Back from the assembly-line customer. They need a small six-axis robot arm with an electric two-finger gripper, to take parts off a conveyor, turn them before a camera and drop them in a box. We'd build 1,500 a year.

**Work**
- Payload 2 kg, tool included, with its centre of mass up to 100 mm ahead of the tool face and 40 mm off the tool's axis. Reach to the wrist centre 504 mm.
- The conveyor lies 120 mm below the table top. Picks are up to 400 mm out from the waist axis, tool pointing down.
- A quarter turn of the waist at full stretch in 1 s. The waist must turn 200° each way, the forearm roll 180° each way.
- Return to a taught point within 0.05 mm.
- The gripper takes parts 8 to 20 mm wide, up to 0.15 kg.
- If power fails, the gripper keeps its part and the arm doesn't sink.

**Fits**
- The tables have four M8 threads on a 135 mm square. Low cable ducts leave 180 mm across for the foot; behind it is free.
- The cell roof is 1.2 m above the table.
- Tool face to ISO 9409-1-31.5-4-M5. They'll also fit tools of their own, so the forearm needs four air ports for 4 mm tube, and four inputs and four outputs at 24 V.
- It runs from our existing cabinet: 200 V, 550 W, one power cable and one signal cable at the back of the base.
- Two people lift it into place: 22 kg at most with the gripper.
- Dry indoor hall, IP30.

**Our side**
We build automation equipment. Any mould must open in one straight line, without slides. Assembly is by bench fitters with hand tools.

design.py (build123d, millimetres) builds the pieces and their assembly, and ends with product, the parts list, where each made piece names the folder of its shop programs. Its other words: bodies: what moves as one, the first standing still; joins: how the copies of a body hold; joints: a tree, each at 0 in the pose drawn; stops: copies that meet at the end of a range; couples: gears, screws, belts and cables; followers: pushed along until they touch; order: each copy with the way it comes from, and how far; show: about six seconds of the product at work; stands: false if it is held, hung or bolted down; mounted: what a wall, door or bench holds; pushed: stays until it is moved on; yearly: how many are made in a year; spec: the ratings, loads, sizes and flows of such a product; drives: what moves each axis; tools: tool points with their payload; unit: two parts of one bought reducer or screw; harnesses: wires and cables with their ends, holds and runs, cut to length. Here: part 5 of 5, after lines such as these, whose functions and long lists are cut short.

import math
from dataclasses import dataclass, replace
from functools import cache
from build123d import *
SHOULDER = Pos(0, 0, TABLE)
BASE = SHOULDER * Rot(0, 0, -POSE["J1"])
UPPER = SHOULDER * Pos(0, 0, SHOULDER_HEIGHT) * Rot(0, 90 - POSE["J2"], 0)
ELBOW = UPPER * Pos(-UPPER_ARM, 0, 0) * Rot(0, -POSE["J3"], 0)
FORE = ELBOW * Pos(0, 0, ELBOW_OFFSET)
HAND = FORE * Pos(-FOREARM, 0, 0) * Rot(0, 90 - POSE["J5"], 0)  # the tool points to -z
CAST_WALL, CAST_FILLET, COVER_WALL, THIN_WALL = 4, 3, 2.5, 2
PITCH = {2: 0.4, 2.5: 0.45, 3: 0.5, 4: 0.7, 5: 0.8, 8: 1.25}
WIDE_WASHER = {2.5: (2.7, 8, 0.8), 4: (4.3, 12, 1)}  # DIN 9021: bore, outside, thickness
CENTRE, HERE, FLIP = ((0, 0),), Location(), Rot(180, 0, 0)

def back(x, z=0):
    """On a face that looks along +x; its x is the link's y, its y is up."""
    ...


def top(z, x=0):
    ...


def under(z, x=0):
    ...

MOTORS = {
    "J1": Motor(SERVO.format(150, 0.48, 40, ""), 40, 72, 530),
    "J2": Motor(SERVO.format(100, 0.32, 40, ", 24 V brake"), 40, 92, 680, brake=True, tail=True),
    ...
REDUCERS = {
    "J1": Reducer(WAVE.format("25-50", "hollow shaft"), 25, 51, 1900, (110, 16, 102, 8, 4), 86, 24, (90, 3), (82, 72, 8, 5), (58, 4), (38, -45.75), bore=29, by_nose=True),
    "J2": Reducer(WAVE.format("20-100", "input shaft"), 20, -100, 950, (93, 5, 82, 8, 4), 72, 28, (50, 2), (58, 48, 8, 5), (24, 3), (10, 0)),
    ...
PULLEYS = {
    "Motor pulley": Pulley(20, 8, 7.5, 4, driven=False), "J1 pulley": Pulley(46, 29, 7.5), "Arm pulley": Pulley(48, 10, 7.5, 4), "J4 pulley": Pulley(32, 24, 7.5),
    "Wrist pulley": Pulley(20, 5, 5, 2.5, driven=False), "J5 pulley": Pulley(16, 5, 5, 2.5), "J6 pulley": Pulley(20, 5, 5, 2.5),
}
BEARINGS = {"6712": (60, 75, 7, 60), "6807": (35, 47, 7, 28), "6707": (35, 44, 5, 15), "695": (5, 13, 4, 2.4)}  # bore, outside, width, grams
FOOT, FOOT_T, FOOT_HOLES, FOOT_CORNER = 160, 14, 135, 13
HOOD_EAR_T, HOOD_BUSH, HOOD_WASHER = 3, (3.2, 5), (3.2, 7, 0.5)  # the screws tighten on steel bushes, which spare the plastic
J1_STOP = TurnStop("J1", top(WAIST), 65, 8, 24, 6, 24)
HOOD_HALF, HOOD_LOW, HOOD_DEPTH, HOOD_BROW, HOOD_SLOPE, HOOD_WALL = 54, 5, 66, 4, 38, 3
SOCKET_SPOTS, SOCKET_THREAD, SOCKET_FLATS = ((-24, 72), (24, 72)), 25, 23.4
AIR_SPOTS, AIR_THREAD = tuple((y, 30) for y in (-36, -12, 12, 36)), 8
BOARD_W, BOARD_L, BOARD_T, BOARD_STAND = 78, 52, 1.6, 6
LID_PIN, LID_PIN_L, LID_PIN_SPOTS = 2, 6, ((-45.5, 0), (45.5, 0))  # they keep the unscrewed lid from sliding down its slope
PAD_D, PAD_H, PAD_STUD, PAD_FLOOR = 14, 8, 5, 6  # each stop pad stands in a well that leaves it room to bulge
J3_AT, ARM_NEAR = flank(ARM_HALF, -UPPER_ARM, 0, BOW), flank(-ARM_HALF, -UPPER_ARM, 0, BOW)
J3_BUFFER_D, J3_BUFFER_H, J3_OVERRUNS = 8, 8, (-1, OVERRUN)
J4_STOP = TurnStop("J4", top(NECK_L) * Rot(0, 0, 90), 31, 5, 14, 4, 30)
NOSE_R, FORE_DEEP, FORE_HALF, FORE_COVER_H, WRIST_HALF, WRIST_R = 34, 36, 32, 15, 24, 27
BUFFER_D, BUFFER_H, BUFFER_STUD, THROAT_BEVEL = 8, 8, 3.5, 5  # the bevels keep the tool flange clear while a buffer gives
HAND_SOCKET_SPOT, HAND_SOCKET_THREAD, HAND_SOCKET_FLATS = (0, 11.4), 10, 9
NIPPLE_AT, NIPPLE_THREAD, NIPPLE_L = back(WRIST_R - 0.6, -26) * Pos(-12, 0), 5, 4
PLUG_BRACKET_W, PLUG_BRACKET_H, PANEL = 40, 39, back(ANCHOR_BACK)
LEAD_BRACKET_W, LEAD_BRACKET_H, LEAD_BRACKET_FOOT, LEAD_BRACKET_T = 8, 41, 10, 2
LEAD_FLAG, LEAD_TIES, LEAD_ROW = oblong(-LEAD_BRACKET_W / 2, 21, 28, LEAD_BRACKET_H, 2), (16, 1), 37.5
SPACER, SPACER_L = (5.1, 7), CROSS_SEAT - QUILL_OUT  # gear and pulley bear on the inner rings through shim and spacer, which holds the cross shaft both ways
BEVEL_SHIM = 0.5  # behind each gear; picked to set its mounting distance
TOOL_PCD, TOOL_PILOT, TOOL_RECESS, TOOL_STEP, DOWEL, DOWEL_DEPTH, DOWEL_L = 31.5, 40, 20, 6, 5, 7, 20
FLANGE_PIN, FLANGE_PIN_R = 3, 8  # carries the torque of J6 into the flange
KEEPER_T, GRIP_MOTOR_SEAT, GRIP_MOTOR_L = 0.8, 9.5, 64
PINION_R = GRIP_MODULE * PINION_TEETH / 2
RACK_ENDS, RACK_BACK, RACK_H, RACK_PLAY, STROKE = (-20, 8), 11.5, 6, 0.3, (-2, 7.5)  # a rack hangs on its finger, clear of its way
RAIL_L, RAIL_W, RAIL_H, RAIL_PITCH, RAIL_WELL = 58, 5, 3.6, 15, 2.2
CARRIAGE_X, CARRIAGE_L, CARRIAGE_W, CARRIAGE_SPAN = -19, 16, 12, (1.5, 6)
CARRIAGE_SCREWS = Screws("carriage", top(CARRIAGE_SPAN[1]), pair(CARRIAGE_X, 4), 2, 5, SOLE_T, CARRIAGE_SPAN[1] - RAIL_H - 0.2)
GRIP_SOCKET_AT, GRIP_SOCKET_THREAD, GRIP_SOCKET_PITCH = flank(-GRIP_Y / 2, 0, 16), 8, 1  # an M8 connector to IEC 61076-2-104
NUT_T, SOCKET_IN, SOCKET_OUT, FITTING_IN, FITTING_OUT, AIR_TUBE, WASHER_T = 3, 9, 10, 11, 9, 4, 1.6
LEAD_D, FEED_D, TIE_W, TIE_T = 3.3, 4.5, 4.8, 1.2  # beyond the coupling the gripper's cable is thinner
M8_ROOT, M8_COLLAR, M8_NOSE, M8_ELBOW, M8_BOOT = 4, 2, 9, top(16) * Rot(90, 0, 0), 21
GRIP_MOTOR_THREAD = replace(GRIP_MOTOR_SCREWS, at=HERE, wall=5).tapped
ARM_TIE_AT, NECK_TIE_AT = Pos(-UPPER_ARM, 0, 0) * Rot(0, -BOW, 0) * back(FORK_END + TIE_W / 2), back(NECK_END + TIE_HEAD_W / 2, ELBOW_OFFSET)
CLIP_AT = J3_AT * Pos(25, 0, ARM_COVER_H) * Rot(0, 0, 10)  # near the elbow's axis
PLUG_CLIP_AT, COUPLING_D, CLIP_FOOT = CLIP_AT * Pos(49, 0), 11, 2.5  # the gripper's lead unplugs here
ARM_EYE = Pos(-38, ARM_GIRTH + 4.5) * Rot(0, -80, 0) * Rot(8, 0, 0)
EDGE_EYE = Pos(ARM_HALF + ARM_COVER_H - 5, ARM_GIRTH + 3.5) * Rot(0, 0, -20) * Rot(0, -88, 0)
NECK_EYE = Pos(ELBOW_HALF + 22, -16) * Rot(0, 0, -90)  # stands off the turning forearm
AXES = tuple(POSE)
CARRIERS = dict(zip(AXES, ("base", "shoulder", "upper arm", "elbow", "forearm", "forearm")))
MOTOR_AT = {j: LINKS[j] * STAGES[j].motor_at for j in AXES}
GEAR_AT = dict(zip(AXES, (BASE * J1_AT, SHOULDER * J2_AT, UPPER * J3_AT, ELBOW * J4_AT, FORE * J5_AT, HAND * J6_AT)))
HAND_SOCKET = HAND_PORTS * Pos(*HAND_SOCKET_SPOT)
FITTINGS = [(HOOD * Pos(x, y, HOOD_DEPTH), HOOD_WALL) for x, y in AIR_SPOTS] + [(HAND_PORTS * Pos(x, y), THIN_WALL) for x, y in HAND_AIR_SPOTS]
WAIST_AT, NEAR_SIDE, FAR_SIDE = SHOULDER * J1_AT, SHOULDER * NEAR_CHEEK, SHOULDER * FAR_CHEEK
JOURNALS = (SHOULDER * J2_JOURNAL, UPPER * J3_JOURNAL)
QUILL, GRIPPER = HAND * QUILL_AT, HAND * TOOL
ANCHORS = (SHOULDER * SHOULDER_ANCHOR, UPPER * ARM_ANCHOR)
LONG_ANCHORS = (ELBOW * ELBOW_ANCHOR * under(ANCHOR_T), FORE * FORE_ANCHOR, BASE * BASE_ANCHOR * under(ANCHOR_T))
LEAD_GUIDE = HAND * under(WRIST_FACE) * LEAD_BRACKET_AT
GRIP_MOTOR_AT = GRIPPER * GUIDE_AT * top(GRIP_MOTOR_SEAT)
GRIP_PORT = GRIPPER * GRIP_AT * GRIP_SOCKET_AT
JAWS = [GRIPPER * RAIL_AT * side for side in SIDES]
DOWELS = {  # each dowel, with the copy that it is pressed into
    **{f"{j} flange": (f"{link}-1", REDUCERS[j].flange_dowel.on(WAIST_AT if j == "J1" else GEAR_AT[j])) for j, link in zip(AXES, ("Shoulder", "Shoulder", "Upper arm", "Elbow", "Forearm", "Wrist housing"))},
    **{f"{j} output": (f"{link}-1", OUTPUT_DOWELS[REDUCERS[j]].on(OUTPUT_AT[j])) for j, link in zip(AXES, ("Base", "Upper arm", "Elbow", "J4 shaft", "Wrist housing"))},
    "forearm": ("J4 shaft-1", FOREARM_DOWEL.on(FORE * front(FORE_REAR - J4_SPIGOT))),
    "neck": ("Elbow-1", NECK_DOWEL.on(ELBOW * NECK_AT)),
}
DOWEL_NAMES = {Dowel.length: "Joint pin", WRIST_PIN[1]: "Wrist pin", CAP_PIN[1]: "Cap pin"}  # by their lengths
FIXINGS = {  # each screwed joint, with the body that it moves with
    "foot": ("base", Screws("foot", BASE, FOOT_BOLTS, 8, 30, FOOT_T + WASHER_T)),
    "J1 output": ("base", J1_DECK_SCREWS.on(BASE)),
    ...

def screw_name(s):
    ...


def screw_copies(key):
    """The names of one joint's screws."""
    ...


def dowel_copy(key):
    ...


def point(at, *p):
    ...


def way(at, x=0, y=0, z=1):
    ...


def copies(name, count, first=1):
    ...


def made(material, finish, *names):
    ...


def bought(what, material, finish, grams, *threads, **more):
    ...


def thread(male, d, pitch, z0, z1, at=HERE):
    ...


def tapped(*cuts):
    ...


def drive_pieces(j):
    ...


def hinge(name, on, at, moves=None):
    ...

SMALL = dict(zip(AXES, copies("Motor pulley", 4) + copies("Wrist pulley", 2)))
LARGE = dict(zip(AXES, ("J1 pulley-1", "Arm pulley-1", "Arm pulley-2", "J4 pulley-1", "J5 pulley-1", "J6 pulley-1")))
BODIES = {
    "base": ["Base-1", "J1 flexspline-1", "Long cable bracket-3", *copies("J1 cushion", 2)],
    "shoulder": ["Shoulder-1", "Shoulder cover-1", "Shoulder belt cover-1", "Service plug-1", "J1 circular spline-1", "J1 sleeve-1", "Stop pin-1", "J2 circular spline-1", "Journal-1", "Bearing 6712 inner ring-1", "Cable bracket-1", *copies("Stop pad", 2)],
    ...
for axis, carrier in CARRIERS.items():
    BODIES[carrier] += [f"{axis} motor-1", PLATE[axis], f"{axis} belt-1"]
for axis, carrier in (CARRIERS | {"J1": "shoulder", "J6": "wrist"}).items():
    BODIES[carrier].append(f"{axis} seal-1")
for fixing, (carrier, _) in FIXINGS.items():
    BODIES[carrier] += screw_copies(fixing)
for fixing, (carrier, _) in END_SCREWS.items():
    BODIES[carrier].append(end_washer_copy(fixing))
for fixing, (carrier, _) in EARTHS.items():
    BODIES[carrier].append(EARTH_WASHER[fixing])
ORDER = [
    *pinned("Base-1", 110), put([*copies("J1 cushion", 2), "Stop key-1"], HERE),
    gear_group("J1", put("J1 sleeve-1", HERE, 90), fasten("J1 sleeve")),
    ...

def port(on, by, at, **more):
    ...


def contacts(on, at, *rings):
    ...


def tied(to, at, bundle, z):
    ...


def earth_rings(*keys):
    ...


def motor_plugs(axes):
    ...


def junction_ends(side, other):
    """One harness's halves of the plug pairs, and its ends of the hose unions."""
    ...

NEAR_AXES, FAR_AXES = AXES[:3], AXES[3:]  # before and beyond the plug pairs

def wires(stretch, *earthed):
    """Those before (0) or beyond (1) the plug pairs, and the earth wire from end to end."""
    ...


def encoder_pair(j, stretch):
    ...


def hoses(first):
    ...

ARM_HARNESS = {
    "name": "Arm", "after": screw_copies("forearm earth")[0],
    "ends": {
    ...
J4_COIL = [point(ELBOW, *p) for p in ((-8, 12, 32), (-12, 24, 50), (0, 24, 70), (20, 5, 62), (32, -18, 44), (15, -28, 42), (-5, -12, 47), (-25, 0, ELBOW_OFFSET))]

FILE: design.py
FOREARM_HARNESS = {
    "name": "Forearm", "after": screw_copies("forearm earth")[0],
    "ends": {
        "hand": contacts("Hand socket-1", HAND_SOCKET, (6, 8), (2, 2)),
        **{f"air{n}": port(f"Air fitting-{n}", "fitting", at * under(-FITTING_IN), **({"after": "@hand ports"} if n in (6, 8) else {})) for n, (at, _) in enumerate(FITTINGS[4:], 5)},
        **earth_rings("cheek earth", "elbow earth", "forearm earth"), **motor_plugs(FAR_AXES), **junction_ends(FLIP, "Arm"),
    },
    "holds": {
        "fan": {"at": point(UPPER, -115, -33, 22), "along": way(UPPER, -1, -0.3, 0)},
        "cheek": {**tied("Cable bracket-2", ANCHORS[1], 11, 10.7), "along": way(ANCHORS[1], 0, -1, 0)},
        "elbow": {"tie": "Long cable bracket-1", "at": point(ELBOW, 12, -2, 24.5), "along": way(ELBOW, -0.8, 1, 0.2)},
        "forearm": {**tied("Long cable bracket-2", LONG_ANCHORS[1], 9.5, -FORE_HALF), "along": way(FORE, -1, 0, 0), "after": "@hand ports"},
    },
    "runs": [
        *[[end, length, "fan"] for end, length in (("phases", 52), ("controls", 46), ("feedback", 35))],
        *[[f"union{n}", length, "fan"] for n, length in enumerate((51, 42, 34, 26), 1)],
        ["fan", 62, "cheek"], ["cheek", 44, "cheek earth"],
        ["cheek", 142, point(UPPER * ARM_NEAR, 25, 0, 9), point(ELBOW, 8, -44, 8), point(ELBOW, 19, -22, 20), "elbow"],
        ["elbow", 105, point(ELBOW, 6, 13, 27), point(ELBOW, 22, 16, 27), point(ELBOW, 37, 14, 6), "J4p"],
        ["elbow", 96, point(ELBOW, 6, 11, 27), point(ELBOW, 20, 18, 26), point(ELBOW, 36, 19, 14), point(ELBOW, 43, 9, 2), "J4e"],
        ["elbow", 95, point(ELBOW, -12, 6, 32), point(ELBOW, -18, 13, 50), point(ELBOW, -19, 8, 70), "elbow earth"],
        ["elbow", 335, *J4_COIL, "forearm"],
        *[["forearm", length, end] for end, length in (("J5p", 39), ("J5e", 40), ("J6p", 42), ("J6e", 42), ("hand", 90), ("forearm earth", 50))],
        # The tie keeps the twist of J4 off the fittings; the front hoses are long enough to push in before the cover goes on.
        ["forearm", 82, point(FORE, -166, -10, -14), point(FORE, -171, -20, 5), "air5"], ["forearm", 56, "air6"],
        ["forearm", 82, point(FORE, -165, 12, -9), point(FORE, -171, 16, 10), "air7"], ["forearm", 54, "air8"],
    ],
    "wires": wires(1, "cheek earth", "elbow earth", "forearm earth"),
    "cables": [*[encoder_pair(j, 1) for j in FAR_AXES], *hoses(5)],
}
COUPLING = UPPER * PLUG_CLIP_AT * back(0, COUPLING_D / 2 + CLIP_FOOT)
GRIPPER_CORES = (("+24V", "brown", 0.5), ("A", "white", 0.02), ("0V", "blue", 0.5), ("B", "black", 0.02))  # an M8's pins and colours


def gripper_cable(start, end, mm2, d):
    return {"kind": f"4x{mm2} torsion robot cable, two twisted pairs", "d": d, "from": start, "to": end, "cores": [[net, str(n), str(n), colour, amps] for n, (net, colour, amps) in enumerate(GRIPPER_CORES, 1)]}


GRIPPER_TAILS = {
    "name": "Gripper tails", "after": "Gripper socket-1",
    "ends": {"socket": port("Gripper socket-1", "lead", GRIP_PORT * under(-M8_ROOT), pitch=1.2), "motor": port("Gripper motor-1", "solder", GRIP_MOTOR_AT * under(-GRIP_MOTOR_L), pitch=2)},
    "runs": [["socket", 18, "motor"]],
    "wires": [[net, f"socket.{n}", f"motor.{n}", f"AWG28 PTFE {colour}", amps] for n, (net, colour, amps) in enumerate(GRIPPER_CORES, 1)],
}
GRIPPER_HARNESS = {
    "name": "Gripper", "after": "Gripper plug-1",
    "ends": {
        "gripper": port("Gripper socket-1", "M8 4", GRIP_PORT * M8_ELBOW * top(M8_BOOT), drawn="Gripper plug-1"),
        "plug": port("Plug clip-1", "M8 4", COUPLING * FLIP, mates="Gripper feed.socket", after="Plug clip-1"),
    },
    "holds": {
        **{name: {"tie": "Lead bracket-1", "at": point(LEAD_GUIDE * PANEL, x, LEAD_ROW, -LEAD_BRACKET_T - LEAD_D / 2 - 0.3), "along": way(GRIPPER)} for name, x in zip(("wrist", "cap"), LEAD_TIES)},
        "neck": {"by": "Neck cable tie-1", "at": point(ELBOW * NECK_TIE_AT * NECK_EYE), "along": way(ELBOW * NECK_TIE_AT), "after": "Neck cable tie-1"},
        "knuckle": {"by": "Cable clip-1", "at": point(UPPER * CLIP_AT, 0, 0, LEAD_D / 2 + CLIP_FOOT), "along": way(UPPER * CLIP_AT, 1, 0, 0), "after": "Cable clip-1"},
    },
    "runs": [
        ["gripper", 400, point(HAND, -5, 144, -112), point(HAND, -5, 144, -62), "cap", 15, "wrist"],
        ["wrist", 410, point(HAND, -6, 100, 30), point(FORE, -200, 170, 0), "neck"],
        ["neck", 182, point(ELBOW, -70, 82, 36), "knuckle"],
        ["knuckle", 19, "plug"],
    ],
    "cables": [gripper_cable("gripper", "plug", 0.08, LEAD_D)],
}
GRIPPER_FEED = {
    "name": "Gripper feed", "after": "Plug clip-1",
    "ends": {
        "socket": port("Plug clip-1", "M8 4", COUPLING, mates="Gripper.plug"),
        "driver": {"by": "open", "at": point(BASE, 30, 100, FEED_D / 2), "out": way(Rot(0, 65, 0))},  # on through the table
    },
    "holds": {name: {"by": "Arm cable tie-1", "at": point(UPPER * ARM_TIE_AT * eye), "along": way(UPPER * ARM_TIE_AT * eye)} for name, eye in (("edge", EDGE_EYE), ("arm", ARM_EYE))},
    "runs": [
        ["socket", 128, point(UPPER * J3_AT, 125, -2, 29), point(UPPER * J3_AT, 104, -25, 32), point(UPPER * J3_AT, 68, -36, 32), "edge", 106, point(UPPER * ARM_TIE_AT, 30, 50, 0), "arm"],
        ["arm", 900, point(UPPER, -100, -50, 62), point(SHOULDER, 10, -50, 372), point(SHOULDER, 62, -56, 330), point(BASE, 128, -66, 125), point(BASE, 152, -56, 35), point(BASE, 172, 35, 18), point(BASE, 125, 115, 25), "driver"],  # slack, and outside the shoulder, for the whole turn of J1
    ],
    "cables": [gripper_cable("socket", "driver", 0.14, FEED_D)],
}
HARNESSES = [ARM_HARNESS, FOREARM_HARNESS, GRIPPER_TAILS, GRIPPER_HARNESS, GRIPPER_FEED]

WHITE, WHITE_ABS = "#e6e8e8 paint", "#e6e8e8 plastic"
# Rated torques hold up to half the top speed, where the motors turn at 3000 rpm; above it the motors give their rated power.
# Through ratios of 117, 240, 120, 80, 80 and 50, at 70 %, the motors of J2, J3, J5 and J6 give 54, 21.4, 7.1 and 3.3 N m.
# The hollow reducers first take their drag off the input, 0.56 N m at J1 and 0.1 at J4, whose seals don't touch; at 80 % the rest gives 22.2 and 12.3 N m.
RATINGS = {"J1": (22, 54, 300), "J2": (44, 90, 150), "J3": (21, 44, 300), "J4": (6.5, 18, 450), "J5": (5, 8.3, 450), "J6": (3, 8, 720)}  # N m rated and peak, degrees a second

product = {
    "name": "Six-axis industrial robot arm, 2 kg, 504 mm, with electric gripper",
    "yearly": 1500,
    "pieces": {
        **made("aluminium A356", WHITE, "Base", "Shoulder", "Upper arm", "Elbow", "Neck", "Forearm", "Wrist housing"),
        **made("ABS", WHITE_ABS, "Shoulder cover", "Shoulder belt cover", "Upper arm cover", "Elbow cover", "Forearm cover", "Raised cover", "Belly cover"),
        **made("PC-ABS V0", "#232b3a plastic", "Motor cover"),
        **made("aluminium 5052-H32", WHITE, "Upper arm lid"),
        **made("steel DC01", "zinc steel", "Bottom plate", "Battery lid"),
        **made("steel DC01", "black paint", "Cable bracket", "Long cable bracket", "Plug bracket", "Lead bracket"),  # a thick powder coat keeps their edges from chafing the harness
        **made("mild steel S235", "zinc steel", "J1 motor plate", "J2 motor plate", "J3 motor plate", "J4 motor plate", "Wrist motor plate"),
        **made("aluminium 6061-T6", "aluminium", *PULLEYS, "Gripper adapter", "Gripper stem", "Gripper body"),
        **made("aluminium 6061-T6", WHITE, "Wrist cap"),
        **made("aluminium 7075-T6", "aluminium", "Cartridge"),
        **made("aluminium 6061-T6", "dark grey anodised aluminium", "Gripper guide"),
        **made("aluminium 6061-T6", "#17181a anodised", "Finger"),
        **made("steel C45", "blackened steel", "Journal", "J4 shaft", "Cross shaft", "Pinion", "Rack"),
        **made("stainless steel 303", "stainless steel", "Tool flange"),
        **made("stainless steel 304", "stainless steel", "Gripper cover", "Keeper plate"),
        **made("alloy steel 42CrMo4", "blackened steel", "Bevel gear"),
        **made("wear steel 450 HB", "blackened steel", "Stop key", "J4 stop key"),
        **made("rubber NBR", "black rubber", "J1 cushion", "J4 cushion"),  # 90 Shore A
        **made("rubber NBR", "black rubber", "Finger pad"),  # 50 Shore A
        **made("acetal (POM)", "white plastic", "J1 sleeve", "J4 sleeve"),
        **made("FR4", "green plastic", "Battery board"),
        **{name: piece for j in AXES for name, piece in drive_pieces(j).items()},
        **{f"Bearing {number} {side} ring": bought(f"ball bearing {number}-2RS {size[0]} x {size[1]} x {size[2]}", "steel", "steel", share * size[3]) for number, size in BEARINGS.items() for side, share in (("outer", 0.6), ("inner", 0.4))},
        **{screw_name(s): {"bought": f"{s.kind} M{s.d:g}x{s.length:g}", "finish": "nickel"} for _, s in FIXINGS.values()},
        "Gripper motor": bought(GRIP_MOTOR := "brushless servo gear motor 20 mm, 24 V 0.5 A, 29:1, 0.15 N m, with encoder, spring-applied brake and built-in RS-485 driver", "steel", "steel", 100, *tapped(GRIP_MOTOR_THREAD)),
        "Gripper motor shaft": bought(GRIP_MOTOR, "steel", "steel", 9),
        "Jaw rail": bought(BALL_GUIDE := f"miniature linear ball guide size 5, rail {RAIL_L} long with two preloaded carriages", "steel", "stainless steel", 7),
        "Jaw carriage": bought(BALL_GUIDE, "steel", "stainless steel", 4, *tapped(CARRIAGE_SCREWS.tapped)),
        "Gripper socket": bought("M8 panel connector, 4 pins, with leads; its key can be turned", "brass", "nickel", 3,
                                 *[thread(True, GRIP_SOCKET_THREAD, GRIP_SOCKET_PITCH, *span) for span in ((0, -M8_ROOT), (M8_COLLAR, M8_NOSE))]),
        "Gripper plug": bought("angled M8 plug, 4 contacts, moulded on its lead with a bend guard", "rubber", "black plastic", 4, thread(False, GRIP_SOCKET_THREAD, GRIP_SOCKET_PITCH, M8_COLLAR + 1, M8_NOSE)),
        "Dowel": {"bought": f"ISO2338 {DOWEL}x{DOWEL_L}"},
        "Flange pin": {"bought": f"ISO2338 {FLANGE_PIN}x{2 * FLANGE_PIN}"},
        **{DOWEL_NAMES[p.length]: {"bought": f"ISO2338 {p.d}x{p.length}"} for _, p in DOWELS.values()},
        "Lid pin": bought(f"knurled pin for plastics {LID_PIN} x {LID_PIN_L}", "steel", "steel", 0.15),
        **{name: bought(f"hardened dowel pin ISO 8734 {s.pin} m6 x {s.pin_l}", "steel", "steel", grams) for name, s, grams in (("Stop pin", J1_STOP, 9.4), ("J4 stop pin", J4_STOP, 2.1))},
        "Grease nipple": bought("flush grease nipple M5, funnel type", "steel", "blackened steel", 1.2, thread(True, NIPPLE_THREAD, PITCH[5], 0, -NIPPLE_L)),
        **{f"End washer M{d:g}": bought(f"wide washer DIN 9021 {bore} x {outside} x {thick}", "steel", "zinc steel", 0.006 * (outside**2 - bore**2) * thick) for d, (bore, outside, thick) in WIDE_WASHER.items()},
        "Cover bush": bought(f"spacer bush {HOOD_BUSH[0]} x {HOOD_BUSH[1]} x {HOOD_EAR_T}", "steel", "zinc steel", 0.3),
        "Cover washer": {"bought": "ISO7089 M3"},
        "Bevel shim": bought(f"shim ring 5 x 7 x {BEVEL_SHIM}", "steel", "steel", 0.1),
        "Pulley spacer": bought(f"spacer ring 5 x 7 x {SPACER_L}", "steel", "steel", 0.4),
        "Washer": {"bought": "ISO7089 M8"},
        "Spring washer": {"bought": "DIN137 M4"},
        "Insert": {"bought": "INSERT M3x4"},
        "Standoff": {"bought": f"STANDOFF M3x{BOARD_STAND}"},
        **{name: bought(f"round jam-nut socket with two flats, {rating}, keyed, earthed shell, solder cups sleeved and potted", "zinc", "black paint", 45,
                        thread(True, SOCKET_THREAD, 1, NUT_T, -HOOD_WALL), thread(True, SOCKET_THREAD - 2, 1, NUT_T, SOCKET_OUT))
           for name, rating in (("Base socket", "25 contacts, 500 V 5 A, and a leading 13 A earth contact"), ("Signal socket", "37 contacts, 60 V 2 A"))},
        "Base socket nut": bought("jam nut M25 x 1", "brass", "black paint", 6, thread(False, SOCKET_THREAD, 1, 0, -NUT_T)),
        "Controller plug": bought("round cable plug with bent boot, its insert to suit the socket", "PA6", "black plastic", 60, thread(False, SOCKET_THREAD - 2, 1, NUT_T, SOCKET_OUT + 1)),
        "Hand socket": bought("miniature round panel socket with two flats, 10 contacts, 24 V 2 A", "brass", "nickel", 7, thread(True, HAND_SOCKET_THREAD, 0.75, 7, -THIN_WALL)),
        "Hand socket nut": bought("lock nut M10 x 0.75", "brass", "nickel", 1.7, thread(False, HAND_SOCKET_THREAD, 0.75, 0, -NUT_T)),
        "Air fitting": bought("push-in reducing bulkhead union, 4 to 3 mm tube", "brass", "black plastic", 5, thread(True, AIR_THREAD, 0.75, 0, -FITTING_IN)),
        "Air fitting nut": bought("lock nut M8 x 0.75", "brass", "nickel", 1, thread(False, AIR_THREAD, 0.75, 0, -NUT_T)),
        "Hose union": bought("push-in straight union for 3 mm tube, snap-in panel mount", "PA6", "black plastic", 1.2),
        "Cell holder": bought("board holder for a 1/2 AA cell", "PA6", "black plastic", 3),
        "Backup cell": bought("primary lithium cell ER14250 3.6 V 1.2 Ah", "steel", "#5a3d8a plastic", 9),
        "Stop pad": bought(f"urethane bumper {PAD_D} x {PAD_H}, 95 Shore A, with M4 stud", "rubber", "black rubber", 3, thread(True, 4, PITCH[4], 0, -PAD_STUD)),
        "Buffer": bought(f"urethane bumper {BUFFER_D} x {BUFFER_H}, 95 Shore A, with short M3 stud", "rubber", "black rubber", 0.9, thread(True, 3, PITCH[3], 0, -BUFFER_STUD)),
        "J3 buffer": bought(f"urethane bumper {J3_BUFFER_D} x {J3_BUFFER_H}, 95 Shore A, with M3 stud", "rubber", "black rubber", 1, thread(True, 3, PITCH[3], 0, -PAD_STUD)),
        "Service plug": bought("snap-in blanking plug 6", "LDPE", "#e2bd1c plastic", 0.2),
        "Access plug": bought("snap-in blanking plug 35", "LDPE", WHITE_ABS, 2),
        "Cable clip": bought(f"self-adhesive cable clip for {LEAD_D} mm", "PA6", "white plastic", 0.7),
        "Plug clip": bought("self-adhesive cable clip for 11 mm", "PA6", "white plastic", 1),
        "Arm cable tie": bought("cable tie 4.8 x 500", "PA6", "white plastic", 3, flexible=True),
        "Neck cable tie": bought("cable tie 4.8 x 370 with stand-off loop", "PA6", "black plastic", 2, flexible=True),
    },
    "bodies": BODIES,
    "joins": [
        *[[f"Bearing {ring_of}", seat, "press"] for ring_of, seat in (
            ("6712 outer ring-1", "Upper arm-1"), ("6712 outer ring-2", "Elbow-1"), ("6807 outer ring-1", "Neck-1"), ("6707 outer ring-1", "Forearm-1"),
            ("695 outer ring-1", "Cartridge-1"), ("695 outer ring-2", "Cartridge-1"))],
        *[[c, "Motor cover-1", "press"] for c in copies("Insert", 4)],  # knurled and melted in
        *[[c, "Battery lid-1", "press"] for c in copies("Standoff", 4)],  # clinched
        *[[c, "Battery board-1", "solder"] for c in copies("Cell holder", 3)],
        *[[c, h, "snap"] for c, h in zip(copies("Backup cell", 3), copies("Cell holder", 3))],
        ["Stop pin-1", "Shoulder-1", "press"], ["J4 stop pin-1", "Forearm-1", "press"], ["Flange pin-1", "Tool flange-1", "press"],  # all are shut in as well
        *[[dowel_copy(joint), holder, "press"] for joint, (holder, _) in DOWELS.items()],
        *[[c, "Motor cover-1", "press"] for c in copies("Lid pin", 2)],
        *[[c, "Plug bracket-1", "snap"] for c in copies("Hose union", 4)],
        *[[f"Finger pad-{n}", f"Finger-{n}", "glue"] for n in (1, 2)],
        *[[c, seat, "glue"] for name, seat in (("J1 cushion", "Base-1"), ("J4 cushion", "Neck-1")) for c in copies(name, 2)],
        ["Service plug-1", "Shoulder cover-1", "snap"], ["Access plug-1", "Forearm-1", "snap"],
        ["Arm cable tie-1", "Upper arm cover-1", "tie"], ["Neck cable tie-1", "Neck-1", "tie"], *[[clip, "Upper arm cover-2", "glue"] for clip in ("Cable clip-1", "Plug clip-1")],
    ],
    "joints": [
        hinge("J1", "base", WAIST_AT, "shoulder"), hinge("J2", "shoulder", JOURNALS[0], "upper arm"), hinge("J3", "upper arm", JOURNALS[1], "elbow"),
        hinge("J4", "elbow", GEAR_AT["J4"], "forearm"), hinge("J5", "forearm", QUILL, "wrist"), hinge("J6", "wrist", GEAR_AT["J6"], "hand"),
        *[hinge(f"{j} input", "wrist" if j == "J6" else CARRIERS[j], GEAR_AT[j] * (FLIP if j in ("J2", "J3", "J5") else HERE)) for j in AXES],
        *[hinge(f"{j} rotor", CARRIERS[j], MOTOR_AT[j]) for j in AXES],
        hinge("J6 cross shaft", "wrist", QUILL), hinge("pinion", "hand", GRIP_MOTOR_AT),
        *[{**hinge(name, CARRIERS[s.axis], GEAR_AT[s.axis]), "range": [side * round(s.swing, 1) for side in (-1, 1)]} for name, s in (("stop key", J1_STOP), ("J4 stop key", J4_STOP))],
        *[{"name": f"jaw {n}", "type": "slide", "on": "hand", "moves": f"jaw {n}", "at": point(at, CARRIAGE_X, 0, RAIL_H / 2), "axis": way(at, 1, 0, 0), "range": STROKE} for n, at in enumerate(JAWS, 1)],
    ],
    # The ranges of the axes are the controller's; the stops of J1 to J5 lie up to 4 degrees beyond, and J6, which no wire passes through, has none.
    "stops": [{"joint": "jaw 1", "at": end, "between": ["Rack-1", "Gripper guide-1"]} for end in STROKE],
    "followers": [{"joint": "stop key", "between": ["Stop key-1", "Stop pin-1"], "pushed": True}, {"joint": "J4 stop key", "between": ["J4 stop key-1", "J4 stop pin-1"], "pushed": True}],
    "couples": [
        *[{"follows": f"{j} input", "drive": j, "ratio": REDUCERS[j].ratio, "between": [f"{j} wave generator-1", "J1 circular spline-1" if j == "J1" else f"{j} flexspline-1"], "unit": True} for j in AXES],
        {"follows": "J6 cross shaft", "drive": "J6 input", "ratio": 1, "between": ["Bevel gear-1", "Bevel gear-2"]},
        *[{"follows": f"{j} rotor", "drive": "J6 cross shaft" if j == "J6" else f"{j} input", "between": [SMALL[j], LARGE[j]], "belt": f"{j} belt-1"} for j in AXES],  # J6's motor also turns once for each turn of J5
        {"follows": "pinion", "drive": "jaw 1", "ratio": math.degrees(1 / PINION_R), "between": ["Pinion-1", "Rack-1"]},
        {"follows": "jaw 2", "drive": "pinion", "ratio": math.radians(PINION_R), "between": ["Rack-2", "Pinion-1"]},
    ],
    "drives": [
        *[{"joint": j, "by": [f"{j} motor-1", f"{j} rotor-1"], "rated": rated, "peak": peak, "speed": speed, "brake": MOTORS[j].brake, **({"with": "J5"} if j == "J6" else {})} for j, (rated, peak, speed) in RATINGS.items()],
        {"joint": "jaw 1", "by": ["Gripper motor-1", "Gripper motor shaft-1"], "rated": 30, "peak": 45, "speed": 30, "brake": True},  # both racks together: the servo's current limit sets up to 15 N at each fingertip, for work pieces up to 0.15 kg
    ],
    "tools": [{"on": "Tool flange-1", "at": point(GRIPPER), "payload_kg": 2}],
    "harnesses": HARNESSES,
    "order": ORDER,
    "show": [
        {"move": {"jaw 1": 6}, "seconds": 0.4},
        {"move": {"J2": -35, "J3": 15, "J5": 20}, "seconds": 1},
        {"move": {"J2": -60, "J3": 10, "J4": 80, "J5": 25, "J6": 180}, "seconds": 1.3},
        {"move": {"J1": 95, "J2": -55, "J3": 40, "J4": 0, "J5": 15, "J6": 90}, "seconds": 1.4},
        {"move": {"jaw 1": -2}, "seconds": 0.4},
        {"move": {"J1": 0, "J2": -35, "J3": 15, "J5": 20, "J6": 0}, "seconds": 1.1},
        {"move": {"J2": 0, "J3": 0, "J5": 0, "jaw 1": 0}, "seconds": 0.8},
    ],
    "stands": False,
    "mounted": ["Base-1", *screw_copies("foot")],
    "spec": {"grams": 19700, "ip": 30, "volts": 200, "watts": 550, "mates": [["Tool flange-1", f"PCD {TOOL_PCD}"], ["Base-1", f"holes {FOOT_HOLES}"]]},
}
